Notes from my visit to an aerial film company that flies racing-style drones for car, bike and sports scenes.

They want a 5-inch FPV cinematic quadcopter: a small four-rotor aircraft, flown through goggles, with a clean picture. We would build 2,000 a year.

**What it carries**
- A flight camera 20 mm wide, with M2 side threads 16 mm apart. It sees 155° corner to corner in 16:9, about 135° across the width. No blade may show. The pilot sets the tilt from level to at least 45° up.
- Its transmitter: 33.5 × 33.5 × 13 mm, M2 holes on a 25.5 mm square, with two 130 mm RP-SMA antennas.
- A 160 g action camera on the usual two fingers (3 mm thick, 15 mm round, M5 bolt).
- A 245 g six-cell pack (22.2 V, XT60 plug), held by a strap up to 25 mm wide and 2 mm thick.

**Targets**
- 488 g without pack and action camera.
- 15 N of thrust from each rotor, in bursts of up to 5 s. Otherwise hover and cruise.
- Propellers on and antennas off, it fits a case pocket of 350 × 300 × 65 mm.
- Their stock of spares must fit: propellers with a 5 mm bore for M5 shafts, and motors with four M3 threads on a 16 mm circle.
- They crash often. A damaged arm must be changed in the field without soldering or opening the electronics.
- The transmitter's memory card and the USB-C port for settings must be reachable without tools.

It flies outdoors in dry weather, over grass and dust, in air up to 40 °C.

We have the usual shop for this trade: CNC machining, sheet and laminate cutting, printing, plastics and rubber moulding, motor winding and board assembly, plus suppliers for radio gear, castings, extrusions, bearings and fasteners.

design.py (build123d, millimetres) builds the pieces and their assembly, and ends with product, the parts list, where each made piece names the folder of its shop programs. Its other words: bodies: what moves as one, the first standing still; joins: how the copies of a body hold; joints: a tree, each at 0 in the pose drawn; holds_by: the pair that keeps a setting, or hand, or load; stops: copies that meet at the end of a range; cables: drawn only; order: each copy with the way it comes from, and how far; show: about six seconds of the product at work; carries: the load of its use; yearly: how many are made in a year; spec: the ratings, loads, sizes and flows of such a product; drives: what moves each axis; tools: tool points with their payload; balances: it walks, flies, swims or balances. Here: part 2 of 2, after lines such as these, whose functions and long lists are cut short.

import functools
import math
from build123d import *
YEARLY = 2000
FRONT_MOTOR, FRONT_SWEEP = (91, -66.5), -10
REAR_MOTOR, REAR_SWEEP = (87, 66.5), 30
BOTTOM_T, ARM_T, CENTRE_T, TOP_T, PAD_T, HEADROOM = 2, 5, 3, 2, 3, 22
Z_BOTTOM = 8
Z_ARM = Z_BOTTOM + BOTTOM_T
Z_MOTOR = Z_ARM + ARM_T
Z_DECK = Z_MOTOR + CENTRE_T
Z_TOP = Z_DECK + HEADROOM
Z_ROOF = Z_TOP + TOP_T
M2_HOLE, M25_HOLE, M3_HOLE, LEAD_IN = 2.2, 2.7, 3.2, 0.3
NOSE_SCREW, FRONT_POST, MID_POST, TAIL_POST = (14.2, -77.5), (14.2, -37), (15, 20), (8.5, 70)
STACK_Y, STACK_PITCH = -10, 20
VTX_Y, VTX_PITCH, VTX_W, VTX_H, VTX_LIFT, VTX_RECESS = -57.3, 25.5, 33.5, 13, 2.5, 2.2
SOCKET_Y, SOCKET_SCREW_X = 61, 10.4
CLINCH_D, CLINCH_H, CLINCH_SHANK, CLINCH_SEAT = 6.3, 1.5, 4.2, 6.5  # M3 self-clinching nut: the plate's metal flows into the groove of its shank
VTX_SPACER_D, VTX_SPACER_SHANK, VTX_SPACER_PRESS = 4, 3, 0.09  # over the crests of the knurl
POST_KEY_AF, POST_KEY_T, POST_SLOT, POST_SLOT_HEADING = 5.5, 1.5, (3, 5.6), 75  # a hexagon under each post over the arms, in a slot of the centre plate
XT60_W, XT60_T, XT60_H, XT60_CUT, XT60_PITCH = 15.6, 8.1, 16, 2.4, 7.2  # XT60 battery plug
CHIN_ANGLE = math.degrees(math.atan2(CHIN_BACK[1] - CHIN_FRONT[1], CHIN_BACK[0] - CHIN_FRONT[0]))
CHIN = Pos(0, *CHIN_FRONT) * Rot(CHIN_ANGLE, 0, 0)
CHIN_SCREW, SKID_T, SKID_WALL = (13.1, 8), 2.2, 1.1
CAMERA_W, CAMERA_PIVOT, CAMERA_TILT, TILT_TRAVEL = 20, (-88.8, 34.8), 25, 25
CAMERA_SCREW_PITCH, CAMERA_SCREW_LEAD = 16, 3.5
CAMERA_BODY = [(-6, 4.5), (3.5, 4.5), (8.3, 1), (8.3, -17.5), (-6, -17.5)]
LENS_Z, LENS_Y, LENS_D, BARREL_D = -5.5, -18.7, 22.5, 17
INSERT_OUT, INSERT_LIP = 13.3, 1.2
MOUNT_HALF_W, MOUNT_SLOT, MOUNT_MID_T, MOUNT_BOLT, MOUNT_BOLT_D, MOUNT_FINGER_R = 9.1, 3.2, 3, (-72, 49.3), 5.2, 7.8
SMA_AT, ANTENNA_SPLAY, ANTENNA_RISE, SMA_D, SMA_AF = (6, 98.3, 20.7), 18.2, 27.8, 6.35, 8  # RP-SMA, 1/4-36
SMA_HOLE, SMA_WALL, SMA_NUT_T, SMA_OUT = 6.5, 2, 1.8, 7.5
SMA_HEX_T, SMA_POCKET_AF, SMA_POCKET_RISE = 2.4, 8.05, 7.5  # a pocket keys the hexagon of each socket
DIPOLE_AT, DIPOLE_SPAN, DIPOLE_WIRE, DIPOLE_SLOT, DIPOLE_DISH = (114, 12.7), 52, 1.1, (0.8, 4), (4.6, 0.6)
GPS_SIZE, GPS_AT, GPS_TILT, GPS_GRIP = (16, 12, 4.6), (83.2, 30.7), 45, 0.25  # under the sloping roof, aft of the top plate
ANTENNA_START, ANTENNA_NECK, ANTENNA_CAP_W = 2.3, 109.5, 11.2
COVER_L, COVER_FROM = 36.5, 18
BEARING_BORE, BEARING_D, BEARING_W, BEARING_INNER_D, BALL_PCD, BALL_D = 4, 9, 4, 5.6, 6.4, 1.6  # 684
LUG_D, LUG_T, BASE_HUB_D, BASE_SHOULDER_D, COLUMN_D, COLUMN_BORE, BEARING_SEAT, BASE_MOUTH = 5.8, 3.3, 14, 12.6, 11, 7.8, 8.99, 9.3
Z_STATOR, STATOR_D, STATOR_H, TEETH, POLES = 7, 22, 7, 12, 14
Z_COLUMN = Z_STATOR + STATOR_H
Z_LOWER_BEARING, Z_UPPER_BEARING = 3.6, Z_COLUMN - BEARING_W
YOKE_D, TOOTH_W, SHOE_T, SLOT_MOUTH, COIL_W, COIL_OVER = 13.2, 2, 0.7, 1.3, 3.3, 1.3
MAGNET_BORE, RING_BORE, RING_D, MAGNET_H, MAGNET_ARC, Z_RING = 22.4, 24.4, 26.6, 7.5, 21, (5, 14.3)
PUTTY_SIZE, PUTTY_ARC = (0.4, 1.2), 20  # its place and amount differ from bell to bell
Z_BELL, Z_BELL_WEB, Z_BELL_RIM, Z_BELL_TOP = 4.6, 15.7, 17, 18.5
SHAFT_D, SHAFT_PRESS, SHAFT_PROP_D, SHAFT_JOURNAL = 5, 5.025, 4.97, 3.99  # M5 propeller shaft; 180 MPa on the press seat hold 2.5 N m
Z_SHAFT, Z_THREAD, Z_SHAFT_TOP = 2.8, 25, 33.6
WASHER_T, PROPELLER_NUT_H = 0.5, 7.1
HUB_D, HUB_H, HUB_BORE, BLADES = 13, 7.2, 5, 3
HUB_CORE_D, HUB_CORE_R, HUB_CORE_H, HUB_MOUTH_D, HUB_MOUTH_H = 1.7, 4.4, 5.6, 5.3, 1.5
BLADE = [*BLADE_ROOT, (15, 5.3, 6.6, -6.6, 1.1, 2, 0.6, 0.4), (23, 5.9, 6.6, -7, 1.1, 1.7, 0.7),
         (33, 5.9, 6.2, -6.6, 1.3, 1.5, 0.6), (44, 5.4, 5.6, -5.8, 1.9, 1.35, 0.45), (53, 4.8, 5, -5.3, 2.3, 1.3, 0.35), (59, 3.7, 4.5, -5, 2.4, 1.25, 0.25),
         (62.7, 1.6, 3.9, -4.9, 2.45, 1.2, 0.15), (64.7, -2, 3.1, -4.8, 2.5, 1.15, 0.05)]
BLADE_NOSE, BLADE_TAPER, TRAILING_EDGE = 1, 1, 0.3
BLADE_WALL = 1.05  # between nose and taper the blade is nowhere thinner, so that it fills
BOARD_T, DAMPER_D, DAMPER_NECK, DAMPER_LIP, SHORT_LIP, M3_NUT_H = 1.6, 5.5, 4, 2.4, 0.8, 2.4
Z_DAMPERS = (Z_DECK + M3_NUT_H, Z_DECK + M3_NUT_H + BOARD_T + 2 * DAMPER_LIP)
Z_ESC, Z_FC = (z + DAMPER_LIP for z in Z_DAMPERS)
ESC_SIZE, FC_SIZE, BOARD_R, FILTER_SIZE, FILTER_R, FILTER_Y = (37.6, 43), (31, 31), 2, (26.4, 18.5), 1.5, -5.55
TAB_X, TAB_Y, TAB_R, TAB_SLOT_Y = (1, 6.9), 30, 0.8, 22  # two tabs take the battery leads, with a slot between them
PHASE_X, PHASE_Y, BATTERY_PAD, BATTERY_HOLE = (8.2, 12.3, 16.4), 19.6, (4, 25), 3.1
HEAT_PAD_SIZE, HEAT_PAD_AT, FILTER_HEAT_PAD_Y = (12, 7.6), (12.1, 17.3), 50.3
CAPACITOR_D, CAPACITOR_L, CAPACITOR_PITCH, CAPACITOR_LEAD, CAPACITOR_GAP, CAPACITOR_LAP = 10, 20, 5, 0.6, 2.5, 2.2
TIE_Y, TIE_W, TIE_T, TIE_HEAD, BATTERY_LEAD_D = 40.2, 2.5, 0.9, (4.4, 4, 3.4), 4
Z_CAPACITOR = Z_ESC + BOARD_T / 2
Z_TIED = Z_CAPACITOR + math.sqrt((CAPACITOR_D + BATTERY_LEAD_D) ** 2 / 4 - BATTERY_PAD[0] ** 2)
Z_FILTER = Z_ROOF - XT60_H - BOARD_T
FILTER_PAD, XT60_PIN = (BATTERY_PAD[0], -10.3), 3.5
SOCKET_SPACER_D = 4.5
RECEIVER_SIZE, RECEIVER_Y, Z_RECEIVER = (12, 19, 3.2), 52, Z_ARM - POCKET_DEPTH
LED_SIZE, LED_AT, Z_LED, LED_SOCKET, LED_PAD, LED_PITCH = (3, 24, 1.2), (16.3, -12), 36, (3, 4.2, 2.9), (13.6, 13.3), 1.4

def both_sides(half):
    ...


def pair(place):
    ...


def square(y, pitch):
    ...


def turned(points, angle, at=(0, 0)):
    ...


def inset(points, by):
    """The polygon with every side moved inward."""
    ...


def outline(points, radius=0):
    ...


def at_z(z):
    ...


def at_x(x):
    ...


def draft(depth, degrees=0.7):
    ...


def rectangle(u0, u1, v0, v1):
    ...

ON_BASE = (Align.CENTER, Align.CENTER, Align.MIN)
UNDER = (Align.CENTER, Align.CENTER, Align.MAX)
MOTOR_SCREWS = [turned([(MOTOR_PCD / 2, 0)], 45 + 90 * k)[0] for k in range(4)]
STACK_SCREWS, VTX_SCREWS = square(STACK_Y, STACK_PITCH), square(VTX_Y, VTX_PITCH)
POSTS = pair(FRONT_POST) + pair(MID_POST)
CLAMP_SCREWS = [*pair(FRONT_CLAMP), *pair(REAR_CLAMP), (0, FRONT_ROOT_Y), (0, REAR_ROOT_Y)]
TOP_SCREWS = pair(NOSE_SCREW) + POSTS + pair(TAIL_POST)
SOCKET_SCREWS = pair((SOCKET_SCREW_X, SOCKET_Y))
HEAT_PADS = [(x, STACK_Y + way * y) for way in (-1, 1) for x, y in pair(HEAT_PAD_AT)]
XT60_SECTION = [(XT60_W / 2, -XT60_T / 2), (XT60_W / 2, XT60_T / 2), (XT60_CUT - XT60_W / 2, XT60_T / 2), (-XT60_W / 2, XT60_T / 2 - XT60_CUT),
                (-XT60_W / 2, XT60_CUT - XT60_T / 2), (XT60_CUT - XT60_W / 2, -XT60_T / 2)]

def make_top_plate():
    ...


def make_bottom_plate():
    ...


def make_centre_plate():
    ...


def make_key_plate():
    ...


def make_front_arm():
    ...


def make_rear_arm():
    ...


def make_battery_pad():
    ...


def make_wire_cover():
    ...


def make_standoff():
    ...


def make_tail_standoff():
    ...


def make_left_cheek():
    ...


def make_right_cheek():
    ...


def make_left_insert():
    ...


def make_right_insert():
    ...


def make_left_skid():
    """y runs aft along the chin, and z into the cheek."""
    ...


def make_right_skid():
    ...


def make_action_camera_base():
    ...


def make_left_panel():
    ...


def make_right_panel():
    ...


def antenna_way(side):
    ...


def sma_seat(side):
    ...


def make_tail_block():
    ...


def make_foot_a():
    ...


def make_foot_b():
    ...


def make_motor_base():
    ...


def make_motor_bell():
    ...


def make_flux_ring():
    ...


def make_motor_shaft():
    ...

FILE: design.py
def make_stator():
    with BuildPart() as stator:
        with BuildSketch(at_z(Z_STATOR)):
            Circle(STATOR_D / 2)
            Circle(STATOR_D / 2 - SHOE_T, mode=Mode.SUBTRACT)
            with PolarLocations(STATOR_D / 2, TEETH, start_angle=180 / TEETH):
                Rectangle(3, SLOT_MOUTH, mode=Mode.SUBTRACT)
            with PolarLocations(STATOR_D / 2 - SHOE_T / 2, TEETH):
                Rectangle(5, TOOTH_W, align=(Align.MAX, Align.CENTER))
            Circle(YOKE_D / 2)
            Circle(COLUMN_D / 2, mode=Mode.SUBTRACT)
        extrude(amount=STATOR_H)
    return stator.part


def make_winding():
    with BuildPart() as coil:
        with BuildSketch(at_x(YOKE_D / 2 + 0.2)):
            with Locations((0, Z_STATOR + STATOR_H / 2)):
                RectangleRounded(COIL_W, STATOR_H + 2 * COIL_OVER, 1.2)
                Rectangle(TOOTH_W, STATOR_H, mode=Mode.SUBTRACT)
        extrude(amount=3.2)
    with BuildPart() as winding:
        with PolarLocations(0, TEETH):
            add(coil.part)
        with BuildSketch(at_z(Z_STATOR - COIL_OVER - 0.3)):  # the links between the coils
            Circle(8.6)
            Circle(7.4, mode=Mode.SUBTRACT)
        extrude(amount=1)
    return winding.part


def make_magnet():
    with BuildPart() as magnet:
        with BuildSketch(Plane.XZ):
            Polygon(*rectangle(MAGNET_BORE / 2, RING_BORE / 2 - 0.03, Z_RING[1] - MAGNET_H, Z_RING[1]), align=None)
        revolve(axis=Axis.Z, revolution_arc=MAGNET_ARC)
    return magnet.part


def make_balancing_putty():
    """A dab in a groove of the flux ring, under the magnet."""
    with BuildPart() as dab:
        with BuildSketch(Plane.XZ):
            wall, top = RING_BORE / 2 - 0.03, Z_RING[1] - MAGNET_H
            Polygon(*rectangle(wall - PUTTY_SIZE[0], wall, top - PUTTY_SIZE[1], top), align=None)
        revolve(axis=Axis.Z, revolution_arc=PUTTY_ARC)
    return dab.part


def ring(outside, bore, height):
    with BuildPart() as part:
        Cylinder(outside / 2, height, align=ON_BASE)
        Hole(bore / 2)
    return part.part


def make_bearing_outer():
    with BuildPart() as race:
        add(ring(BEARING_D, BEARING_INNER_D + 0.6, BEARING_W))
        with Locations((0, 0, BEARING_W / 2)):  # the ring of balls
            Torus(BALL_PCD / 2, BALL_D / 2)
    return race.part


def make_bearing_inner():
    with BuildPart() as race:
        add(ring(BEARING_INNER_D, BEARING_BORE, BEARING_W))
        with Locations((0, 0, BEARING_W / 2)):
            Torus(BALL_PCD / 2, BALL_D / 2 + 0.04, mode=Mode.SUBTRACT)
    return race.part


def make_o_ring():
    with BuildPart() as part:
        Torus(2.5, 0.5)
    return part.part


# ---- Propellers
def aerofoil(r, y0, z0, y1, z1, thick, camber, edge=TRAILING_EDGE):
    """A section of the blade: a round nose, cambered faces, and a taper to the thin trailing edge."""
    chord = y0 - y1
    nose, taper = (min(length, 0.3 * chord) for length in (BLADE_NOSE, BLADE_TAPER))
    wall = BLADE_WALL * math.hypot(1, (z0 - z1) / chord) + edge - TRAILING_EDGE
    shoulder = max(wall, 0.75 * thick)

    def at(back, height):
        share = back / chord
        return y0 - back, z0 + (z1 - z0) * share + 4 * camber * share * (1 - share) + height / 2

    with BuildSketch(at_x(r)) as section:
        with BuildLine():
            for side in (1, -1):
                Bezier(at(0, 0), at(0, 0.85 * side * shoulder), at(nose, side * shoulder))
                ThreePointArc(at(nose, side * shoulder), at(0.45 * chord, side * thick), at(chord - taper, side * wall))
                Line(at(chord - taper, side * wall), at(chord, side * edge))
            Line(at(chord, edge), at(chord, -edge))
        make_face()
    return section.sketch.face()


@functools.cache
def make_ccw_propeller():
    with BuildPart() as blade:
        loft([aerofoil(*section) for section in BLADE])
    with BuildPart() as propeller:
        Cone(HUB_D / 2, HUB_D / 2 - draft(HUB_H, 1.5), HUB_H, align=ON_BASE)
        with PolarLocations(0, BLADES):
            add(blade.part)
        with Locations((0, 0, HUB_H)):  # the bore is moulded to size, and the gate is drilled out of its mouth
            CounterBoreHole(HUB_BORE / 2, HUB_MOUTH_D / 2, HUB_MOUTH_H)
        with PolarLocations(HUB_CORE_R, 2 * BLADES, start_angle=90 / BLADES):  # cored from below, beside the blade roots
            Cone(HUB_CORE_D / 2, HUB_CORE_D / 2 - draft(HUB_CORE_H), HUB_CORE_H, align=ON_BASE, mode=Mode.SUBTRACT)
    return propeller.part


def make_cw_propeller():
    with BuildPart() as propeller:
        add(make_ccw_propeller())
        mirror(about=Plane.XZ, mode=Mode.REPLACE)
    return propeller.part


# ---- Circuit boards, bare
def stack_board(plan):
    with BuildPart() as board:
        with BuildSketch():
            add(plan)
            with Locations(*square(0, STACK_PITCH)):
                Circle(DAMPER_NECK / 2, mode=Mode.SUBTRACT)
        extrude(amount=BOARD_T)
    return board.part


def make_speed_controller():
    w, h, (slot, tab) = ESC_SIZE[0] / 2, ESC_SIZE[1] / 2, TAB_X
    with BuildSketch() as plan:
        Polygon(*both_sides([(w, -h), (w, h), (tab, h), (tab, TAB_Y), (slot, TAB_Y), (slot, TAB_SLOT_Y)]), align=None)
        fillet([v for v in plan.vertices() if abs(v.X) < w - 1], TAB_R)
        fillet([v for v in plan.vertices() if abs(v.X) > w - 1], BOARD_R)
        with Locations(*pair(BATTERY_PAD)):
            Circle(BATTERY_HOLE / 2, mode=Mode.SUBTRACT)
    return stack_board(plan.sketch)


def make_flight_controller():
    with BuildSketch() as plan:
        RectangleRounded(*FC_SIZE, BOARD_R)
    return stack_board(plan.sketch)


def make_spark_filter():
    with BuildPart() as board:
        with BuildSketch():
            with Locations((0, FILTER_Y)):
                RectangleRounded(*FILTER_SIZE, FILTER_R)
            with Locations(*pair((SOCKET_SCREW_X, 0))):
                Circle(M25_HOLE / 2, mode=Mode.SUBTRACT)
            with Locations(*pair((XT60_PITCH / 2, 0))):
                Circle(XT60_PIN / 2 + 0.1, mode=Mode.SUBTRACT)
        extrude(amount=BOARD_T)
    return board.part


# ---- Bought units
def camera_holes():
    """The two side threads in the camera's own (y, z), about its pivot."""
    return [(0, 0), turned([(0, -CAMERA_SCREW_PITCH)], CAMERA_TILT - CAMERA_SCREW_LEAD)[0]]


def make_camera():
    """It looks along -y; 20 wide with M2 side threads."""
    lens = Plane((0, LENS_Y, LENS_Z), x_dir=(1, 0, 0), z_dir=(0, -1, 0))
    with BuildPart() as hood:
        with BuildSketch(Plane.XY):
            Polygon((0, CAMERA_BODY[0][0]), (BARREL_D / 2, CAMERA_BODY[0][0]), (BARREL_D / 2, LENS_Y + 7.5), (LENS_D / 2, LENS_Y + 4), (LENS_D / 2, LENS_Y - 0.6),
                    (LENS_D / 2 - 0.8, LENS_Y - 1.4), (LENS_D / 2 - 1.6, LENS_Y), (0, LENS_Y), align=None)
        revolve(axis=Axis.Y)
        with BuildSketch(Plane.XY):  # flats at the sides leave a petal above and below
            Polygon(*both_sides([(4.5, LENS_Y - 1.4), (9.6, LENS_Y - 0.1), (9.6, 0)]), align=None)
        extrude(amount=LENS_D, both=True, mode=Mode.INTERSECT)
    with BuildPart() as camera:
        with BuildSketch(Plane.YZ):
            add(outline(CAMERA_BODY, 1))
        extrude(amount=CAMERA_W / 2, both=True)
        with Locations((0, 0, LENS_Z)):
            add(hood.part)
        with BuildSketch(lens):
            Circle(8.6)
        extrude(amount=-0.8, mode=Mode.SUBTRACT)
        for side in (1, -1):
            with BuildSketch(at_x(side * CAMERA_W / 2)):
                with Locations(*camera_holes()):
                    Circle(1)
            extrude(amount=-side * 3.5, mode=Mode.SUBTRACT)
    return camera.part


def make_lens():
    with BuildPart() as glass:
        with BuildSketch(Plane.XZ):
            with BuildLine():
                Polyline((0, 1.9), (0, 0), (8.55, 0), (8.55, 0.8), (5.5, 0.8), (5.2, 0.5), (4.6, 0.8))
                RadiusArc((4.6, 0.8), (0, 1.9), -10.2)
            make_face()
        revolve(axis=Axis.Z)
    return glass.part


def make_video_transmitter():
    """33.5 square, with M2 holes on the 25.5 x 25.5 pattern."""
    with BuildPart() as unit:
        with BuildSketch():
            RectangleRounded(VTX_W, VTX_W, 1.5)
        extrude(amount=VTX_H)
        chamfer(unit.edges().group_by(Axis.Z)[-1], 0.7)
        with BuildSketch(at_z(VTX_H)):  # cooling grooves
            with GridLocations(2.6, 0, 7, 1):
                Rectangle(1.2, VTX_W - 6)
        extrude(amount=-1, mode=Mode.SUBTRACT)
        with Locations(*((x, y, VTX_H) for x, y in square(0, VTX_PITCH))):
            CounterBoreHole(M2_HOLE / 2, 2.2, VTX_RECESS)
        with BuildSketch(at_x(VTX_W / 2)):  # card slot
            with Locations((0, 9.9)):
                Rectangle(11.5, 1.2)
        extrude(amount=-3, mode=Mode.SUBTRACT)
        with BuildSketch(at_x(-VTX_W / 2)):  # USB-C socket and link button
            with Locations((3.5, 8.3)):
                SlotOverall(8.6, 3)
            with Locations((-11.5, 10)):
                Rectangle(3.5, 1.8)
        extrude(amount=3, mode=Mode.SUBTRACT)
    return unit.part


def make_video_antenna():
    """z runs out from the face of the tail block."""
    w, z = ANTENNA_CAP_W, ANTENNA_NECK
    with BuildPart() as cap:  # four rhombs rise from the neck, four lie along the stem, and a square closes the end
        with BuildSketch(at_z(z)):
            Rectangle(w * math.sqrt(2), w * math.sqrt(2), rotation=45)
        extrude(amount=19.5)
        for angle in range(0, 360, 90):
            (x, y), = turned([(1, 0)], angle)
            split(bisect_by=Plane((2.2 * x, 2.2 * y, z), z_dir=(12.5 * x, 12.5 * y, 2.2 - w)), keep=Keep.BOTTOM)
            split(bisect_by=Plane((w * x, w * y, z + 12.5), z_dir=(7 * x, 7 * y, w / 2)), keep=Keep.BOTTOM)
        fillet([edge for edge in cap.edges() if edge.center().Z > z + 0.1], 0.8)
    with BuildPart() as antenna:
        with BuildSketch(Plane.XZ):
            Polygon((0, SMA_OUT + 0.3), (SMA_D / 2, SMA_OUT + 0.3), (SMA_D / 2, ANTENNA_START), (4.2, ANTENNA_START), (4.2, 10), (3.8, 11), (3.3, 21), (3, 21.5),
                    (2.9, 25), (2.7, 25.5), (2.6, 32), (1.9, 32.6), (1.9, z - 1), (2.3, z - 0.8), (2.3, z + 1), (0, z + 1), align=None)
        revolve(axis=Axis.Z)
        add(cap.part)
    return antenna.part


def make_antenna_socket():
    with BuildPart() as jack:
        with BuildSketch(at_z(-SMA_WALL)):
            RegularPolygon(SMA_AF / 2, 6, major_radius=False)
        extrude(amount=-SMA_HEX_T)
        with Locations((0, 0, -SMA_WALL - 5)):
            Cylinder(1.4, 5, align=ON_BASE)
        with Locations((0, 0, -SMA_WALL)):
            Cylinder(SMA_D / 2, SMA_WALL + SMA_OUT, align=ON_BASE)
        with Locations((0, 0, SMA_OUT)):
            Hole(2.3, 2)
    return jack.part


def hex_nut(across, height, bore):
    with BuildPart() as nut:
        with BuildSketch():
            RegularPolygon(across / 2, 6, major_radius=False)
        extrude(amount=height)
        with BuildSketch(Plane.XZ):
            Polygon((bore / 2, 0), (across / 2, 0), (across * 0.59, 0.35), (across * 0.59, height - 0.35), (across / 2, height), (bore / 2, height), align=None)
        revolve(axis=Axis.Z, mode=Mode.INTERSECT)
    return nut.part


def make_socket_nut():
    return hex_nut(SMA_AF, SMA_NUT_T, SMA_D)


def make_stack_nut():
    return hex_nut(5.5, M3_NUT_H, 3)


def make_stack_lock_nut():
    with BuildPart() as nut:
        add(hex_nut(5.5, M3_NUT_H, 3))
        with Locations((0, 0, M3_NUT_H)):
            Cone(2.6, 2.2, 1.6, align=ON_BASE)
        Hole(1.5)
    return nut.part


def make_propeller_nut():
    with BuildPart() as nut:
        add(hex_nut(8, 5.7, SHAFT_D))
        with BuildSketch(Plane.XZ):
            Polygon((2.5, 0), (5.9, 0), (5.9, 1), (3.9, 1.5), (3.9, 6.5), (3.3, PROPELLER_NUT_H), (2.5, PROPELLER_NUT_H), align=None)
        revolve(axis=Axis.Z)
    return nut.part


def make_receiver_antenna():
    with BuildPart() as tee:
        with BuildSketch():
            Polygon((0, 0), (DIPOLE_SPAN / 2, 0), (DIPOLE_SPAN / 2, DIPOLE_WIRE / 2), (8.2, DIPOLE_WIRE / 2), (8.2, 1.4), (6.8, 1.4), (6.5, 1.1), (0, 1.7), align=None)
            mirror(about=Plane.YZ)
        revolve(axis=Axis.X)
        with BuildSketch():
            Polygon((0, 0), (1.4, 0), (0.9, -4.5), (1.2, -4.8), (1.2, -6.3), (0, -6.3), align=None)
        revolve(axis=Axis.Y)
    return tee.part


def make_battery_plug():
    with BuildPart() as plug:
        with BuildSketch():
            Polygon(*XT60_SECTION, align=None)
        extrude(amount=XT60_H)
        with BuildSketch(at_z(XT60_H)):
            Polygon(*inset(XT60_SECTION, 0.7), align=None)
            with Locations(*pair((XT60_PITCH / 2, 0))):
                Circle(XT60_PIN / 2, mode=Mode.SUBTRACT)
        extrude(amount=-8, mode=Mode.SUBTRACT)
        with Locations(*pair((XT60_PITCH / 2, 0))):
            Cylinder(XT60_PIN / 2, XT60_H, align=ON_BASE, mode=Mode.SUBTRACT)
    return plug.part


def make_battery_pin():
    with BuildPart() as pin:
        with Locations((0, 0, -BOARD_T - 0.8)):
            Cylinder(XT60_PIN / 2, XT60_H + BOARD_T, align=ON_BASE)
        fillet(pin.edges().sort_by(Axis.Z)[-1], 0.8)
        with Locations((0, 0, XT60_H)):
            Box(0.4, 5, 6, align=UNDER, mode=Mode.SUBTRACT)
            Box(5, 0.4, 6, align=UNDER, mode=Mode.SUBTRACT)
    return pin.part


def make_capacitor():
    """It lies behind the speed controller, whose tabs end at the origin; its leads are soldered under them."""
    z = -(BOARD_T + CAPACITOR_LEAD) / 2
    with BuildPart() as capacitor:
        with BuildSketch(Plane.XZ.offset(-CAPACITOR_GAP)):
            Circle(CAPACITOR_D / 2)
        extrude(amount=-CAPACITOR_L)
        fillet(capacitor.edges().filter_by(GeomType.CIRCLE), 0.7)
        for x in (CAPACITOR_PITCH / 2, -CAPACITOR_PITCH / 2):
            with BuildLine() as lead:
                FilletPolyline((x, -CAPACITOR_LAP, z), (x, 0.5, z), (x, CAPACITOR_GAP - 0.5, 0), (x, CAPACITOR_GAP + 1, 0), radius=1)
            with BuildSketch(Plane.XZ.offset(CAPACITOR_LAP)):
                with Locations((x, z)):
                    Circle(CAPACITOR_LEAD / 2)
            sweep(path=lead.wire())
    return capacitor.part


def make_capacitor_tie():
    """It binds the capacitor to the two battery leads, about the capacitor's axis."""
    with BuildSketch() as bundle:
        Circle(CAPACITOR_D / 2)
        with Locations(*pair((BATTERY_PAD[0], Z_TIED - Z_CAPACITOR))):
            Circle(BATTERY_LEAD_D / 2 - 0.01)
        make_hull()
    with BuildPart() as tie:
        with BuildSketch(Plane.XZ):
            add(bundle.sketch)
            offset(amount=TIE_T)
            add(bundle.sketch, mode=Mode.SUBTRACT)
        extrude(amount=TIE_W / 2, both=True)
        with Locations((0, 0, Z_TIED - Z_CAPACITOR + BATTERY_LEAD_D / 2 + 0.1)):
            Box(*TIE_HEAD, align=ON_BASE)
    return tie.part


def grommet(upper_lip):
    r, neck, z, top = DAMPER_D / 2, DAMPER_NECK / 2, DAMPER_LIP, DAMPER_LIP + BOARD_T + upper_lip
    with BuildPart() as damper:
        with BuildSketch(Plane.XZ):
            Polygon((1.5, 0), (neck + 0.3, 0), (r, z / 2), (r, z), (neck, z), (neck, z + BOARD_T), (r, z + BOARD_T), (r, top - upper_lip / 2), (neck + 0.3, top),
                    (1.5, top), align=None)
        revolve(axis=Axis.Z)
    return damper.part


def make_damper():
    return grommet(DAMPER_LIP)


def make_short_damper():
    return grommet(SHORT_LIP)


def gap_pad(z_board):
    """It leads the heat of the board above it into the centre plate, and from there to the arms in the propellers' wash."""
    with BuildPart() as pad:
        Box(*HEAT_PAD_SIZE, z_board - Z_DECK, align=ON_BASE)
    return pad.part


def make_heat_pad():
    return gap_pad(Z_ESC)


def make_filter_heat_pad():
    return gap_pad(Z_FILTER)


def make_control_receiver():
    with BuildPart() as unit:
        Box(*RECEIVER_SIZE, align=ON_BASE)
        fillet(unit.edges().filter_by(Axis.Y), 0.8)
    return unit.part


def make_satellite_receiver():
    with BuildPart() as unit:
        Box(*GPS_SIZE[:2], 2, align=ON_BASE)
        Box(GPS_SIZE[1], GPS_SIZE[1] - 0.6, GPS_SIZE[2], align=ON_BASE)  # ceramic patch
    return unit.part


def make_light_strip():
    with BuildPart() as strip:
        Box(*LED_SIZE, align=ON_BASE)
        with Locations((0, (LED_SIZE[1] + LED_SOCKET[1]) / 2, LED_SIZE[2])):  # its lead unplugs here, so that the panel comes away
            Box(*LED_SOCKET, align=UNDER)
    return strip.part


def press_nut(outside, height, shank, depth, bore):
    with BuildPart() as nut:
        Cylinder(outside / 2, height, align=ON_BASE)
        Cylinder(shank / 2, depth, align=UNDER)
        Hole(bore / 2)
    return nut.part


def make_press_nut():
    return press_nut(CLINCH_D, CLINCH_H, CLINCH_SHANK, 0.9, 3)


def make_transmitter_spacer():
    return press_nut(VTX_SPACER_D, VTX_LIFT, VTX_SPACER_SHANK + VTX_SPACER_PRESS, 2, 2)


def make_socket_spacer():
    return ring(SOCKET_SPACER_D, 2.5, XT60_H - TOP_T)


def make_shaft_washer():
    return ring(6, M25_HOLE, WASHER_T)

BUTTON_HEADS = {2: (3.5, 1.2, 1.3), 2.5: (4.7, 1.4, 1.5), 3: (5.7, 1.65, 2)}  # across, high, key


def button_screw(d, length):
    across, high, key = BUTTON_HEADS[d]
    with BuildPart() as screw:
        with BuildSketch(Plane.XZ):
            with BuildLine():
                Polyline((key * 0.65, high), (0, high), (0, -length), (d / 2 - 0.3, -length), (d / 2, 0.3 - length), (d / 2, 0), (across / 2, 0), (across / 2, 0.25))
                RadiusArc((across / 2, 0.25), (key * 0.65, high), -across * 0.55)
            make_face()
        revolve(axis=Axis.Z)
        with BuildSketch(at_z(high)):
            RegularPolygon(key / 2, 6, major_radius=False)
        extrude(amount=-0.65 * high, mode=Mode.SUBTRACT)
    return screw.part


def make_transmitter_screw():
    with BuildPart() as screw:
        Cylinder(1.9, 2, align=ON_BASE)
        Cylinder(1, 14, align=UNDER)
        with BuildSketch(at_z(2)):
            RegularPolygon(0.75, 6, major_radius=False)
        extrude(amount=-1.1, mode=Mode.SUBTRACT)
    return screw.part


# ---- Places
ROTORS = {"front left": (*FRONT_MOTOR, FRONT_SWEEP), "front right": (-FRONT_MOTOR[0], FRONT_MOTOR[1], 180 - FRONT_SWEEP),
          "rear right": (-REAR_MOTOR[0], REAR_MOTOR[1], 180 - REAR_SWEEP), "rear left": (*REAR_MOTOR, REAR_SWEEP)}
SPIN = (1, -1, 1, -1)  # seen from above, the front left and rear right propellers turn anticlockwise
MOTORS = [Pos(x, y, Z_MOTOR) * Rot(0, 0, heading) for x, y, heading in ROTORS.values()]
BLADE_HEADINGS = (184, 0, 2, 176)
HUBS = [Pos(x, y, Z_MOTOR + Z_BELL_TOP) * Rot(0, 0, angle) for (x, y, heading), angle in zip(ROTORS.values(), BLADE_HEADINGS)]
CAMERA = Pos(0, *CAMERA_PIVOT) * Rot(-CAMERA_TILT, 0, 0)
FLIP = Rot(180, 0, 0)


# ---- Wiring inside the body
PHASE_WIRE_D, PHASE_WIRE_PITCH, SIGNAL_WIRE_D, THIN_WIRE_D, THIN_WIRE_PITCH, COAX_D = 1.7, 1.85, 0.8, 0.5, 0.7, 1.2
Z_LIE, Z_ON_ESC, SOCKET_AXIS = Z_DECK + 0.95, Z_ESC + BOARD_T + 0.9, 1.5


def cable(d, finish, corners, first="frame"):
    """A lead through its corners, each rounded to a little over three diameters."""
    points = [Vector(p) for p in corners]
    ways = [(b - a).normalized() for a, b in zip(points, points[1:])]
    through = [(points[0], ways[0])]
    for point, before, after in zip(points[1:], ways, ways[1:]):
        run = max(3.15 * d * math.tan(math.radians(before.get_angle(after)) / 2), 0.4)
        through += [(point - before * run, before), (point + after * run, after)]
    through.append((points[-1], ways[-1]))
    return {"d": d, "finish": finish, "through": [[first if k == 0 else "frame", [round(v, 2) for v in p], [round(v, 3) for v in w]] for k, (p, w) in enumerate(through)]}


def phase_wire(motor, across, inside, side):
    arch = [(-7.6, 5.3), (-11.2, 0.95), (-56.2, 0.95), (-60, 6.3), (-68, 3.95)]  # out of the base, under the cover and up onto the centre plate
    corners = [tuple((motor * Pos(u, across * PHASE_WIRE_PITCH, z)).position) for u, z in arch] + inside
    return cable(PHASE_WIRE_D, "black rubber", [(side * x, y, z) for x, y, z in corners])


# Phase wires and battery leads are soldered from above, on lands that the flight controller leaves open
FRONT_PADS, REAR_PADS = ([(x, STACK_Y + way * PHASE_Y, Z_ON_ESC) for x in PHASE_X] for way in (-1, 1))
FRONT_WAYS = [[(7.8, -53.8, Z_LIE), (7.8, -39.8, Z_LIE), (8, -33.4, Z_ON_ESC), FRONT_PADS[0]],
              [(9.7, -52.2, Z_LIE), (9.7, -39.8, Z_LIE), (10.8, -33.4, Z_ON_ESC), FRONT_PADS[1]],
              [(17.9, -51.8, Z_LIE), (17.9, -39.8, Z_LIE), (17.8, -33.4, Z_ON_ESC), FRONT_PADS[2]]]
REAR_WAYS = [[(11.4, 23.8, Z_LIE), (11.4, 17, Z_ON_ESC), REAR_PADS[2]],
             [(9.6, 25.2, Z_LIE), (9.6, 17, Z_ON_ESC), REAR_PADS[1]],
             [(7.8, 26.6, Z_LIE), (7.8, 17, Z_ON_ESC), REAR_PADS[0]]]
FC_FRONT, FC_REAR, ESC_FRONT, VTX_REAR = STACK_Y - FC_SIZE[1] / 2, STACK_Y + FC_SIZE[1] / 2, STACK_Y - ESC_SIZE[1] / 2, VTX_Y + VTX_W / 2
Z_FC_UNDER, Z_FC_OVER, LEAD_RISE = Z_FC - SOCKET_AXIS, Z_FC + BOARD_T + SOCKET_AXIS, BOARD_T + BATTERY_LEAD_D / 2
Z_LED_SOCKET, LED_END = Z_LED + LED_SIZE[2] - LED_SOCKET[2] / 2, LED_AT[1] + LED_SIZE[1] / 2 + LED_SOCKET[1]
Z_ON_FC = Z_FC + BOARD_T + THIN_WIRE_D / 2
LED_WAY = [(LED_PAD[0], STACK_Y + LED_PAD[1], Z_ON_FC), (LED_PAD[0], 13, Z_ON_FC), (LED_AT[0], 13, Z_LED_SOCKET), (LED_AT[0], LED_END, Z_LED_SOCKET)]  # a loop of slack
CAMERA_WAY = [tuple((CAMERA * Pos(-6, CAMERA_BODY[2][0], -1)).position), (-6, -77.2, 28.2), (6, -78.6, 27), (6, VTX_Y - VTX_W / 2, 27)]
BATTERY_WAY = [(STACK_Y + BATTERY_PAD[1] - 1.5, Z_ESC + LEAD_RISE), (22.5, Z_TIED + 0.1), (43.5, Z_TIED), (SOCKET_Y + FILTER_PAD[1], Z_FILTER + LEAD_RISE)]
RECEIVER_WAY = [(-2, FC_REAR, Z_FC_OVER), (-2, 8.5, Z_FC_OVER), (-8, 16, 34), (-8, 43.5, 33.5), (-8, 44.3, 14), (-4.2, 55, Z_RECEIVER + RECEIVER_SIZE[2])]
SATELLITE_WAY = [(2, FC_REAR, Z_FC_OVER), (2, 8.5, Z_FC_OVER), (8, 16, 34), (8, 43.5, 33.5), (8, 44.3, 19), (8, 56, 19), (0, 66, 19), (0, GPS_AT[0] - 8, GPS_AT[1] - 8), (0, *GPS_AT)]
WIRE_COLOURS = ("red", "black", "yellow", "blue", "white", "white", "white", "white")  # from pin 1 of each lead: plus, ground, signals
# Rails
#   Battery, 22.2 V (25.2 V full): XT60 plug, spark filter, two 12 AWG leads, speed controller with its capacitor and suppressor. 6 A in the hover, 60 A without
#   end, 75 A for a minute with all four motors at their rated torque, 150 A for seconds. The pack is the pilot's; there is no fuse, and the flight controller
#   watches volts and amps.
#   The spark filter loses 2.7 W at 69 A; its heat pad, 12 K/W, leads that into the frame.
#   Gate supply, 12 V 0.1 A, and logic, 3.3 V 0.1 A: converters on the speed controller. Battery, 1 A: eight-way lead to the flight controller.
#   12 V 1 A: converter on the flight controller, and six-way lead to the video transmitter, which feeds the camera by its own cable.
#   5 V 1 A: converter on the flight controller, for both receivers and the light strips. 3.3 V 0.2 A: its processor and sensors.
# Drives and sensors
#   Each motor: three 20 AWG phase wires from its own bridge on the speed controller, which senses the rotor by back EMF; no brake or encoder.
#   A bridge loses 2.7 W at 26 A and 7.4 W at 43 A; its heat pad, 9 K/W, leads that into the frame.
#   Throttle signals, the rotor speeds sent back on them and the current reading: the eight-way lead. Gyro and barometer: on the flight controller.
#   Control and satellite receivers: a four-wire lead each from the flight controller's rear socket. Antennas: three coaxial leads.
#   Stop: the radio's arming switch, or loss of its link, stops all four bridges; pulling the battery plug isolates them.
cables = [
    *(phase_wire(motor, k - 1, way, side) for motor, ways in ((MOTORS[0], FRONT_WAYS), (MOTORS[3], REAR_WAYS)) for k, way in enumerate(ways) for side in (1, -1)),
    *(cable(BATTERY_LEAD_D, colour, [(side * BATTERY_PAD[0], y, z) for y, z in BATTERY_WAY]) for side, colour in ((1, "red rubber"), (-1, "black rubber"))),
    *(cable(SIGNAL_WIRE_D, f"{colour} rubber", [(3.5 - k, ESC_FRONT, Z_ESC - SOCKET_AXIS), (3.5 - k, -37, Z_ESC - SOCKET_AXIS), (3.5 - k, -37, Z_FC_UNDER),
                                                (3.5 - k, FC_FRONT, Z_FC_UNDER)]) for k, colour in enumerate(WIRE_COLOURS)),
    *(cable(SIGNAL_WIRE_D, f"{colour} rubber", [(k - 2.5, FC_FRONT, Z_FC_OVER), (k - 2.5, -31, Z_FC_OVER), (k - 2.5, -37, 31), (k - 2.5, VTX_REAR, 31)])
      for k, colour in enumerate(WIRE_COLOURS[:6])),
    *(cable(THIN_WIRE_D, "black rubber", [(x, y, z + k * THIN_WIRE_PITCH) for x, y, z in CAMERA_WAY], "camera") for k in (-1, 0, 1)),
    *(cable(COAX_D, "grey rubber", [*((side * x, y, z) for x, y, z in ((8.5, VTX_REAR, 27.5), (8.5, -33, 27.5), (17.2, -25, 27.5), (17.2, 6, 27.5), (9, 14, 27.5), (9, 26, 27.5),
                                                                    (11, 34, 27.5), (11, 47, 16), (9, 55, 15.4), (3, 63, 15), (2.2, 76, 14.2))),
                                    *(tuple(sma_seat(side).origin - antenna_way(side) * back) for back in (14, SMA_WALL + 5))]) for side in (1, -1)),
    *(cable(THIN_WIRE_D, f"{colour} rubber", [(x + (1.5 - k) * THIN_WIRE_PITCH, y, z) for x, y, z in way]) for way in (RECEIVER_WAY, SATELLITE_WAY)
      for k, colour in enumerate(WIRE_COLOURS[:4])),
    cable(COAX_D, "black rubber", [(0, RECEIVER_Y + RECEIVER_SIZE[1] / 2, 11.2), (0, 80, 11.2), (0, 95, DIPOLE_AT[1]), (0, DIPOLE_AT[0] - 6.3, DIPOLE_AT[1])]),
    *(cable(THIN_WIRE_D, f"{colour} rubber", [(side * (x + dx), y, z) for x, y, z in LED_WAY])
      for side in (1, -1) for colour, dx in zip(WIRE_COLOURS, (-LED_PITCH / 2, LED_PITCH / 2))),
]


# ---- The product
def copies(name, first, last=None):
    return [f"{name}-{k}" for k in range(first, (last or first) + 1)]


def made(name, material, finish, **more):
    return name, {"folder": name.lower().replace(" ", "_"), "material": material, "finish": finish, **more}


def bought(name, what, finish=None, grams=None, material=None, **more):
    return name, {key: value for key, value in {"bought": what, "finish": finish, "grams": grams, "material": material, **more}.items() if value}


def thread(male, d, pitch, start, end):
    start, end = ([0, 0, p] if isinstance(p, (int, float)) else list(p) for p in (start, end))
    return {"male": male, "d": d, "pitch": pitch, "from": start, "to": end}


def put(names, way=None, travel=30, **more):
    return {"put": [names] if isinstance(names, str) else names, **({"from": list(way), "travel": travel} if way else {}), **more}


UP, DOWN, LEFT, RIGHT = (0, 0, 1), (0, 0, -1), (1, 0, 0), (-1, 0, 0)
BLACK, GREY, RED = "#1d1d1f plastic", "#333436 plastic", "#d3121a plastic"
CARBON, ANODISED, STAINLESS = "#2a2b2d paint", "#161618 paint", "stainless steel"
SMA_PITCH, CHIN_WAY = 25.4 / 36, tuple((Rot(CHIN_ANGLE, 0, 0) * Pos(0, 0, -1)).position)
FEET = ["Foot B-1", "Foot A-1", "Foot B-2", "Foot A-2"]
PROPELLERS = ["CCW propeller-1", "CW propeller-1", "CCW propeller-2", "CW propeller-2"]


def magnets(n):
    return copies("Magnet", POLES * (n - 1) + 1, POLES * n)


def motor_steps(n):
    lower, upper = ([f"Bearing outer ring-{k}", f"Bearing inner ring-{k}"] for k in (2 * n - 1, 2 * n))
    return [{"group": f"stator {n}", "steps": [put(f"Stator-{n}"), put(f"Winding-{n}", in_place="wound")]},
            {"group": f"bell {n}", "steps": [put(f"Motor bell-{n}"), put(f"Motor shaft-{n}", DOWN), put(f"Flux ring-{n}", DOWN), put(magnets(n), DOWN),
                                             put(f"Balancing putty-{n}", in_place="poured")]},  # spun on the balancer, and trimmed to grade G6.3, 0.03 g mm
            {"group": f"motor {n}", "steps": [put(f"Motor base-{n}"), put(lower, DOWN), put(upper, UP), put(f"@stator {n}", UP), put(f"@bell {n}", UP),
                                              put(f"O-ring-{n}", DOWN), put(f"Shaft washer-{n}", DOWN), put(f"Shaft screw-{n}", DOWN)]}]


product = {
    "name": "5-inch cinematic FPV quadcopter",
    "yearly": YEARLY,
    "balances": True,
    "pieces": dict([
        *(made(name, "carbon fibre laminate", "#2a2b2d plastic") for name in ("Bottom plate", "Top plate")),
        *(made(name, "aluminium 7075-T6", CARBON) for name in ("Front arm", "Rear arm")),
        made("Centre plate", "aluminium 6061-T6", CARBON),  # soft enough for the press nuts to clinch
        made("Key plate", "phenolic laminate", "#2a2b2d plastic"),  # only a spacer
        made("Battery pad", "rubber", "black rubber"),
        made("Wire cover", "PVC", GREY),
        *(made(name, "aluminium 6061-T6", ANODISED) for name in ("Standoff", "Tail standoff")),
        *(made(name, "aluminium 7075-T6", ANODISED) for name in ("Left cheek", "Right cheek", "Motor base", "Motor bell")),
        made("Motor shaft", "alloy steel 42CrMo4", "nickel", threads=[thread(True, SHAFT_D, 0.8, Z_THREAD, Z_SHAFT_TOP)]),
        made("Flux ring", "mild steel S235", "nickel"),
        *(made(name, "TPU", BLACK) for name in ("Left camera insert", "Right camera insert")),
        *(made(name, "TPU", RED) for name in ("Left skid", "Right skid", "Action camera base", "Foot A", "Foot B")),
        made("Tail block", "TPU", GREY),
        *(made(name, "PC-ABS", GREY) for name in ("Left panel", "Right panel")),
        *(made(name, "PC", "#505154 plastic") for name in ("CCW propeller", "CW propeller")),
        *(made(name, "FR4", BLACK) for name in ("Speed controller", "Flight controller", "Spark filter")),
        bought("Stator", "stator stack 22 x 7, 12 slots, 0.2 mm laminations, epoxy coated", "#4c5a50 paint", 7, "electrical steel M270-35A"),
        bought("Winding", "enamelled copper wire, three-phase motor winding for 2050 rpm/V", "copper", 6, "copper"),
        bought("Magnet", "arc magnet N52H, 4.3 x 7.5 x 1", "nickel", 0.23),
        bought("Balancing putty", "two-part epoxy resin, filled, for balancing rotors", "#2f6fb5 plastic", 0.005, "epoxy resin"),
        bought("Bearing outer ring", "BEARING 684"),
        bought("Bearing inner ring", "BEARING 684"),
        bought("O-ring", "ORING 4x1"),
        bought("Shaft washer", "ISO7089 M2.5"),
        bought("Shaft screw", "ISO7380 M2.5x4"),
        bought("Propeller nut", "flanged nylon-insert lock nut M5, DIN 6926", "blackened steel", 1.5, "steel", threads=[thread(False, SHAFT_D, 0.8, 0, PROPELLER_NUT_H)]),
        *(bought(name, "ISO7380 M3x10", STAINLESS) for name in ("Arm screw", "Nose screw", "Motor screw")),
        bought("Plate screw", "ISO7380 M3x8", STAINLESS),
        bought("Standoff screw", "ISO7380 M3x16", STAINLESS),
        bought("Stack screw", "ISO7380 M3x28", STAINLESS),
        bought("Socket screw", "ISO7380 M2.5x6", STAINLESS),
        bought("Transmitter screw", "ISO4762 M2x14"),
        *(bought(name, f"button head socket screw M2 x {length}", STAINLESS, 0.2, "stainless steel 304", threads=[thread(True, 2, 0.4, 0, -length)])
          for name, length in (("Skid screw", 5), ("Camera screw", 6))),
        bought("Press nut", "CLINCH M3"),
        bought("Stack nut", "ISO4032 M3"),
        bought("Stack lock nut", "ISO10511 M3"),
        bought("Transmitter spacer", "knurled press-in threaded spacer M2 x 2.5", "brass", 0.3, "brass", threads=[thread(False, 2, 0.4, VTX_LIFT, -2)]),
        bought("Socket spacer", "round threaded spacer M2.5 x 14", ANODISED, 0.4, "aluminium", threads=[thread(False, 2.5, 0.45, 0, XT60_H - TOP_T)]),
        bought("Damper", "silicone damping grommet M3 for a 4 mm hole", "yellow rubber", 0.1, "silicone"),
        bought("Short damper", "silicone damping grommet M3 for a 4 mm hole, one lip short", "yellow rubber", 0.1, "silicone"),
        bought("Heat pad", "soft thermal gap pad, 6 W/mK, 12 x 7.6 x 5", "grey rubber", 1, "silicone"),
        bought("Filter heat pad", "soft thermal gap pad, 6 W/mK, 12 x 7.6 x 7", "grey rubber", 1.4, "silicone"),
        bought("Camera", "digital FPV camera, 1/1.3 inch, 155 degrees", BLACK, 14,
               threads=[thread(False, 2, 0.4, (side * CAMERA_W / 2, y, z), (side * (CAMERA_W / 2 - 3.5), y, z)) for side in (1, -1) for y, z in camera_holes()]),
        bought("Lens", "digital FPV camera, 1/1.3 inch, 155 degrees", "#4a4d52 plastic", 2, "glass"),
        bought("Video transmitter", "digital video transmitter 5.8 GHz, 7.4 to 26.4 V, in its metal case", "#505053 paint", 16),
        bought("Video antenna", "5.8 GHz LHCP antenna, 130 long, RP-SMA", GREY, 8, threads=[thread(False, SMA_D, SMA_PITCH, ANTENNA_START, SMA_OUT + 0.3)]),
        bought("Antenna socket", "RP-SMA bulkhead jack on a coaxial pigtail", "gold", 2.5, "brass", threads=[thread(True, SMA_D, SMA_PITCH, -SMA_WALL, SMA_OUT)]),
        bought("Socket nut", "SMA panel nut 1/4-36", "gold", 0.4, "brass", threads=[thread(False, SMA_D, SMA_PITCH, 0, SMA_NUT_T)]),
        bought("Control receiver", "2.4 GHz control receiver module 5 V, in shrink sleeve", BLACK, 1.5),
        bought("Receiver antenna", "2.4 GHz T antenna, wire dipole", BLACK, 1, flexible=True),
        bought("Satellite receiver", "satellite receiver module 5 V with patch antenna", "#b9a88a plastic", 3),
        bought("Light strip", "red LED strip 5 V 0.3 W with a two-pin socket", "#ff2020 plastic", 0.4),
        bought("Battery plug", "XT60 male plug for board mounting, 60 A", BLACK, 1.5, "PA6"),
        bought("Battery pin", "XT60 male plug for board mounting, 60 A", "gold", 1.2, "brass"),
        bought("Capacitor", "low-ESR electrolytic capacitor 680 uF 35 V, 10 x 20", BLACK, 3),
        bought("Capacitor tie", "cable tie 2.5 x 100", BLACK, 0.2, "PA6", flexible=True),
    ]),
    "bodies": {
        "frame": ["Bottom plate-1"],
        "camera": ["Camera-1", "Lens-1", *copies("Camera screw", 1, 4)],
        **{f"{name} rotor": [*(f"{piece}-{n}" for piece in ("Motor bell", "Motor shaft", "Flux ring", "Balancing putty", "O-ring", "Shaft washer", "Shaft screw", "Propeller nut")),
                             *magnets(n), *copies("Bearing inner ring", 2 * n - 1, 2 * n), PROPELLERS[n - 1]] for n, name in enumerate(ROTORS, 1)},
    },
    "joins": [
        *([nut, "Centre plate-1", "press"] for nut in copies("Press nut", 1, 6) + copies("Transmitter spacer", 1, 4)),
        *(join for n in range(1, 5) for join in (
            [f"Stator-{n}", f"Motor base-{n}", "glue"], [f"Winding-{n}", f"Stator-{n}", "tie"], [f"Motor shaft-{n}", f"Motor bell-{n}", "press"],
            [f"Flux ring-{n}", f"Motor bell-{n}", "press"], *([piece, f"Flux ring-{n}", "glue"] for piece in [*magnets(n), f"Balancing putty-{n}"]),
            *([race, f"Motor base-{n}", "press"] for race in copies("Bearing outer ring", 2 * n - 1, 2 * n)))),
        # Covers, pads, control receiver and light strips lie on adhesive tape, and peel off
        *([f"Wire cover-{n}", under, "glue"] for n, under in enumerate(("Front arm-1", "Front arm-2", "Rear arm-2", "Rear arm-1"), 1)),
        ["Battery pad-1", "Top plate-1", "glue"], ["Control receiver-1", "Bottom plate-1", "glue"],
        ["Light strip-1", "Left panel-1", "glue"], ["Light strip-2", "Right panel-1", "glue"],
        *([pad, "Centre plate-1", "glue"] for pad in [*copies("Heat pad", 1, 4), "Filter heat pad-1"]),
        # Screws that turn or shake are set with a removable thread locker
        *([f"Shaft screw-{n}", f"Motor shaft-{n}", "glue"] for n in range(1, 5)),
        *([screw, f"Motor base-{k // 4 + 1}", "glue"] for k, screw in enumerate(copies("Motor screw", 1, 16))),
        *([screw, "Camera-1", "glue"] for screw in copies("Camera screw", 1, 4)),
        *([f"Arm screw-{n}", f"Press nut-{n}", "glue"] for n in range(1, 7)),
        *([f"Standoff screw-{n}", f"Standoff-{n}", "glue"] for n in range(1, 5)),
        *([f"{hand} camera insert-1", f"{hand} cheek-1", "press"] for hand in ("Left", "Right")),
        *([gripped, "Tail block-1", "clamp"] for gripped in ("Satellite receiver-1", "Receiver antenna-1")),
        *([f"{hand} panel-1", post, "snap"] for n, hand in ((1, "Left"), (2, "Right")) for post in (f"Standoff-{n}", f"Standoff-{n + 2}", f"Socket spacer-{n}")),
        ["Capacitor-1", "Speed controller-1", "solder"], ["Capacitor tie-1", "Capacitor-1", "tie"],
        *([pin, other, how] for pin in copies("Battery pin", 1, 2) for other, how in (("Spark filter-1", "solder"), ("Battery plug-1", "press"))),
    ],
    "joints": [
        *({"name": name, "type": "hinge", "on": "frame", "moves": f"{name} rotor", "at": [x, y, Z_MOTOR + Z_COLUMN], "axis": [0, 0, 1]} for name, (x, y, _) in ROTORS.items()),
        {"name": "camera tilt", "type": "hinge", "on": "frame", "moves": "camera", "at": [0, *CAMERA_PIVOT], "axis": [-1, 0, 0], "range": [-TILT_TRAVEL, TILT_TRAVEL],
         "holds_by": ["Camera screw-1", "Left camera insert-1"]},
    ],
    "stops": [{"joint": "camera tilt", "at": end, "between": ["Camera screw-2", "Left camera insert-1"]} for end in (-TILT_TRAVEL, TILT_TRAVEL)],
    # Direct drive at 4.66 mN m/A: 26 A steady, 43 A peak. A propeller takes 0.024 N m in the hover, 0.15 N m for 15 N, and 0.18 N m at 32,000 rpm
    "drives": [{"joint": name, "by": [f"Stator-{n}", magnets(n)[0]], "rated": 0.12, "peak": 0.2, "speed": 32000 * 6, "brake": False} for n, name in enumerate(ROTORS, 1)],
    "tools": [{"on": "Action camera base-1", "at": [0, *MOUNT_BOLT], "payload_kg": 0.16}],
    "carries": [{"on": ["Battery pad-1"], "newtons": 2.5}, {"on": ["Action camera base-1"], "newtons": 1.6}],
    "cables": cables,
    "order": [
        *(step for n in range(1, 5) for step in motor_steps(n)),
        {"group": "deck", "steps": [put("Centre plate-1"), put(copies("Press nut", 1, 6), UP), put(copies("Transmitter spacer", 1, 4), UP)]},
        {"group": "esc", "steps": [put("Speed controller-1"), put(copies("Damper", 1, 4), UP), put("Capacitor-1", DOWN)]},
        {"group": "fc", "steps": [put("Flight controller-1"), put(copies("Short damper", 1, 4), UP)]},
        {"group": "left cheek", "steps": [put("Left cheek-1"), put("Left camera insert-1", RIGHT), put("Left skid-1", CHIN_WAY), put("Skid screw-1", CHIN_WAY)]},
        {"group": "right cheek", "steps": [put("Right cheek-1"), put("Right camera insert-1", LEFT), put("Right skid-1", CHIN_WAY), put("Skid screw-2", CHIN_WAY)]},
        {"group": "nose", "steps": [put(["Camera-1", "Lens-1"]), put("@left cheek", LEFT), put(copies("Camera screw", 1, 2), LEFT), put("@right cheek", RIGHT),
                                    put(copies("Camera screw", 3, 4), RIGHT)]},
        {"group": "tail", "steps": [put("Tail block-1"), put("Satellite receiver-1", DOWN),
                                    *(step for n, side in ((1, 1), (2, -1)) for step in (
                                        put(f"Antenna socket-{n}", path=[list(antenna_way(side) * -10), [0, 0, -30]]), put(f"Socket nut-{n}", antenna_way(side)))),
                                    put("Receiver antenna-1", in_place="threaded")]},
        {"group": "filter", "steps": [put("Spark filter-1"), put(["Battery plug-1", *copies("Battery pin", 1, 2)], UP), put(copies("Socket spacer", 1, 2), UP),
                                      put(copies("Socket screw", 3, 4), DOWN)]},
        *({"group": f"{hand} panel".lower(), "steps": [put(f"{hand} panel-1"), put(f"Light strip-{n}", UP)]} for n, hand in ((1, "Left"), (2, "Right"))),
        # The stack screws hold the three middle plates in line; each arm slides in between them until its root meets the key plate
        put("Bottom plate-1"), put("Control receiver-1", UP), put(copies("Stack screw", 1, 4), DOWN, 40), put("Key plate-1", UP), put("@deck", UP),
        put(copies("Stack nut", 1, 4), UP),
        *(put(f"{end} arm-{n}", way, 40) for end in ("Front", "Rear") for n, way in ((1, LEFT), (2, RIGHT))),
        put(copies("Arm screw", 1, 6), DOWN), put(copies("Standoff screw", 1, 4), DOWN), put(copies("Standoff", 1, 4), UP),
        put(copies("Plate screw", 3, 4), DOWN), put(copies("Tail standoff", 1, 2), UP),
        *(step for n, foot in enumerate(FEET, 1) for step in (put(foot, DOWN), put(f"@motor {n}", UP), put(copies("Motor screw", 4 * n - 3, 4 * n), DOWN))),
        put(copies("Heat pad", 1, 4), UP), put("@esc", UP), put(copies("Wire cover", 1, 4), UP), put("@fc", UP), put(copies("Stack lock nut", 1, 4), UP),
        put("Video transmitter-1", UP), put(copies("Transmitter screw", 1, 4), UP), put("@nose", UP, 50), put(copies("Plate screw", 1, 2), DOWN),
        put("Filter heat pad-1", UP), put("@tail", UP, 45),
        # The filter comes with its two leads, which are soldered to the tabs while the body is open; the top plate goes on, and comes off, without it
        put("@filter", UP), put("Capacitor tie-1", in_place="tied"), put("Action camera base-1", UP), put("Top plate-1", UP),
        put(copies("Socket screw", 1, 2), UP), put(copies("Plate screw", 5, 10), UP), put(copies("Nose screw", 1, 2), UP), put("Battery pad-1", UP),
        *(put(f"@{hand} panel", path=[[side * 6, 0, 0], [side * 3, 3, 0], [0, 0, 45]]) for hand, side in (("left", 1), ("right", -1))),
        *(put(f"Video antenna-{n}", antenna_way(side)) for n, side in ((1, 1), (2, -1))), put(PROPELLERS, UP), put(copies("Propeller nut", 1, 4), UP),
    ],
    "show": [
        {"move": {"camera tilt": -TILT_TRAVEL}, "seconds": 0.6},
        {"move": {"camera tilt": 10}, "seconds": 0.8},
        {"move": {name: 360 * spin for name, spin in zip(ROTORS, SPIN)}, "seconds": 1.4, "steady": True},
        {"light": True, "move": {name: 3600 * spin for name, spin in zip(ROTORS, SPIN)}, "seconds": 3.2, "steady": True},
    ],
    "spec": {"grams": 488, "volts": 22.2, "mates": [["Motor shaft-1", "M5"], ["Motor base-1", "PCD 16"]],
             "loads": [{"on": f"Motor base-{n}", "newtons": 15, "way": [0, 0, 1]} for n in (1, 4)]},  # full thrust of one rotor
}

if __name__ == "__main__":
    front_arm, rear_arm, post, tail_post, cover = make_front_arm(), make_rear_arm(), make_standoff(), make_tail_standoff(), make_wire_cover()
    foot_a, foot_b, base, bell, flux_ring, shaft = make_foot_a(), make_foot_b(), make_motor_base(), make_motor_bell(), make_flux_ring(), make_motor_shaft()
    stator, winding, magnet, outer, inner = make_stator(), make_winding(), make_magnet(), make_bearing_outer(), make_bearing_inner()
    o_ring, washer, ccw, cw, propeller_nut = make_o_ring(), make_shaft_washer(), make_ccw_propeller(), make_cw_propeller(), make_propeller_nut()
    clinch, spacer, socket_spacer, damper, nut, lock_nut = (make_press_nut(), make_transmitter_spacer(), make_socket_spacer(), make_damper(), make_stack_nut(),
                                                            make_stack_lock_nut())
    antenna, jack, jack_nut, pin, strip, vtx_screw = (make_video_antenna(), make_antenna_socket(), make_socket_nut(), make_battery_pin(), make_light_strip(),
                                                      make_transmitter_screw())
    short_damper, heat_pad, putty, screw = make_short_damper(), make_heat_pad(), make_balancing_putty(), functools.cache(button_screw)
    seats = [sma_seat(side).location for side in (1, -1)]
    bearings = [motor * Pos(0, 0, z) for motor in MOTORS for z in (Z_LOWER_BEARING, Z_UPPER_BEARING)]
    arms = [Pos(0, 0, Z_ARM), Pos(0, 0, Z_MOTOR) * Rot(0, 180, 0)]
    assembly = Compound(children=[
        Pos(0, 0, Z_BOTTOM) * make_bottom_plate(),  # Bottom plate-1
        *[place * front_arm for place in arms],  # Front arm
        *[place * rear_arm for place in arms],  # Rear arm
        Pos(0, 0, Z_ARM) * make_key_plate(),  # Key plate-1
        Pos(0, 0, Z_MOTOR) * make_centre_plate(),  # Centre plate-1
        Pos(0, 0, Z_TOP) * make_top_plate(),  # Top plate-1
        Pos(0, 0, Z_ROOF) * make_battery_pad(),  # Battery pad-1
        *[Pos(x, y, Z_DECK) * Rot(0, 0, math.copysign(POST_SLOT_HEADING, x)) * post for x, y in POSTS],  # Standoff
        *[Pos(x, y, Z_ARM) * tail_post for x, y in pair(TAIL_POST)],  # Tail standoff
        *[Pos(x, y, Z_DECK - CLINCH_H) * clinch for x, y in CLAMP_SCREWS],  # Press nut
        *[Pos(x, y, Z_BOTTOM) * FLIP * screw(3, 10) for x, y in CLAMP_SCREWS],  # Arm screw
        *[Pos(x, y, Z_BOTTOM) * FLIP * screw(3, 16) for x, y in POSTS],  # Standoff screw
        *[Pos(x, y, Z_BOTTOM) * FLIP * screw(3, 8) for x, y in pair(NOSE_SCREW) + pair(TAIL_POST)],  # Plate screw
        *[Pos(x, y, Z_ROOF) * screw(3, 8) for x, y in TOP_SCREWS[2:]],  # Plate screw
        *[Pos(x, y, Z_ROOF) * screw(3, 10) for x, y in TOP_SCREWS[:2]],  # Nose screw
        Pos() * make_left_cheek(),  # Left cheek-1
        Pos() * make_right_cheek(),  # Right cheek-1
        Pos() * make_left_insert(),  # Left camera insert-1
        Pos() * make_right_insert(),  # Right camera insert-1
        CHIN * make_left_skid(),  # Left skid-1
        CHIN * make_right_skid(),  # Right skid-1
        *[CHIN * Pos(x, y, -SKID_T) * FLIP * screw(2, 5) for x, y in pair(CHIN_SCREW)],  # Skid screw
        CAMERA * make_camera(),  # Camera-1
        CAMERA * Pos(0, LENS_Y + 0.8, LENS_Z) * Rot(90, 0, 0) * make_lens(),  # Lens-1
        *[CAMERA * Pos(side * INSERT_OUT, y, z) * Rot(0, 90 * side, 0) * screw(2, 6) for side in (1, -1) for y, z in camera_holes()],  # Camera screw
        Pos() * make_action_camera_base(),  # Action camera base-1
        Pos() * make_left_panel(),  # Left panel-1
        Pos() * make_right_panel(),  # Right panel-1
        Pos() * make_tail_block(),  # Tail block-1
        *[seat * jack for seat in seats],  # Antenna socket
        *[seat * jack_nut for seat in seats],  # Socket nut
        *[seat * antenna for seat in seats],  # Video antenna
        Pos(0, *DIPOLE_AT) * make_receiver_antenna(),  # Receiver antenna-1
        Pos(0, *GPS_AT) * Rot(-GPS_TILT, 0, 0) * make_satellite_receiver(),  # Satellite receiver-1
        Pos(0, RECEIVER_Y, Z_RECEIVER) * make_control_receiver(),  # Control receiver-1
        *[Pos(x, y, Z_DECK) * spacer for x, y in VTX_SCREWS],  # Transmitter spacer
        Pos(0, VTX_Y, Z_DECK + VTX_LIFT) * make_video_transmitter(),  # Video transmitter-1
        *[Pos(x, y, Z_DECK + VTX_LIFT + VTX_H - VTX_RECESS) * vtx_screw for x, y in VTX_SCREWS],  # Transmitter screw
        *[Pos(x, y, Z_BOTTOM) * FLIP * screw(3, 28) for x, y in STACK_SCREWS],  # Stack screw
        *[Pos(x, y, Z_DECK) * nut for x, y in STACK_SCREWS],  # Stack nut
        *[Pos(x, y, Z_DAMPERS[0]) * damper for x, y in STACK_SCREWS],  # Damper
        *[Pos(x, y, Z_DAMPERS[1]) * short_damper for x, y in STACK_SCREWS],  # Short damper
        *[Pos(x, y, Z_FC + BOARD_T + SHORT_LIP) * lock_nut for x, y in STACK_SCREWS],  # Stack lock nut
        *[Pos(x, y, Z_DECK) * heat_pad for x, y in HEAT_PADS],  # Heat pad
        Pos(0, FILTER_HEAT_PAD_Y, Z_DECK) * make_filter_heat_pad(),  # Filter heat pad-1
        Pos(0, STACK_Y, Z_ESC) * make_speed_controller(),  # Speed controller-1
        Pos(0, STACK_Y + TAB_Y, Z_CAPACITOR) * make_capacitor(),  # Capacitor-1
        Pos(0, TIE_Y, Z_CAPACITOR) * make_capacitor_tie(),  # Capacitor tie-1
        Pos(0, STACK_Y, Z_FC) * make_flight_controller(),  # Flight controller-1
        Pos(0, SOCKET_Y, Z_FILTER) * make_spark_filter(),  # Spark filter-1
        Pos(0, SOCKET_Y, Z_FILTER + BOARD_T) * make_battery_plug(),  # Battery plug-1
        *[Pos(x, y, Z_FILTER + BOARD_T) * pin for x, y in pair((XT60_PITCH / 2, SOCKET_Y))],  # Battery pin
        *[Pos(x, y, Z_FILTER + BOARD_T) * socket_spacer for x, y in SOCKET_SCREWS],  # Socket spacer
        *[Pos(x, y, Z_ROOF) * screw(2.5, 6) for x, y in SOCKET_SCREWS],  # Socket screw
        *[Pos(x, y, Z_FILTER) * FLIP * screw(2.5, 6) for x, y in SOCKET_SCREWS],  # Socket screw
        *[Pos(x, y, Z_LED) * strip for x, y in pair(LED_AT)],  # Light strip
        *[motor * Pos(-COVER_FROM - COVER_L, 0, 0) * cover for motor in MOTORS],  # Wire cover
        *[motor * Pos(0, 0, -Z_MOTOR) * foot_b for motor in MOTORS[0::2]],  # Foot B
        *[motor * Pos(0, 0, -Z_MOTOR) * foot_a for motor in MOTORS[1::2]],  # Foot A
        *[motor * Pos(x, y, Z_BOTTOM - Z_MOTOR) * FLIP * screw(3, 10) for motor in MOTORS for x, y in MOTOR_SCREWS],  # Motor screw
        *[motor * base for motor in MOTORS],  # Motor base
        *[motor * stator for motor in MOTORS],  # Stator
        *[motor * winding for motor in MOTORS],  # Winding
        *[place * outer for place in bearings],  # Bearing outer ring
        *[place * inner for place in bearings],  # Bearing inner ring
        *[motor * bell for motor in MOTORS],  # Motor bell
        *[motor * flux_ring for motor in MOTORS],  # Flux ring

        *[motor * Rot(0, 0, k * 360 / POLES - MAGNET_ARC / 2) * magnet for motor in MOTORS for k in range(POLES)],  # Magnet
        *[motor * Rot(0, 0, -PUTTY_ARC / 2) * putty for motor in MOTORS],  # Balancing putty
        *[motor * shaft for motor in MOTORS],  # Motor shaft
        *[motor * Pos(0, 0, (Z_SHAFT + Z_LOWER_BEARING) / 2) * o_ring for motor in MOTORS],  # O-ring
        *[motor * Pos(0, 0, Z_SHAFT - WASHER_T) * washer for motor in MOTORS],  # Shaft washer
        *[motor * Pos(0, 0, Z_SHAFT - WASHER_T) * FLIP * screw(2.5, 4) for motor in MOTORS],  # Shaft screw
        *[hub * ccw for hub in HUBS[0::2]],  # CCW propeller
        *[hub * cw for hub in HUBS[1::2]],  # CW propeller
        *[hub * Pos(0, 0, HUB_H) * propeller_nut for hub in HUBS],  # Propeller nut
    ])
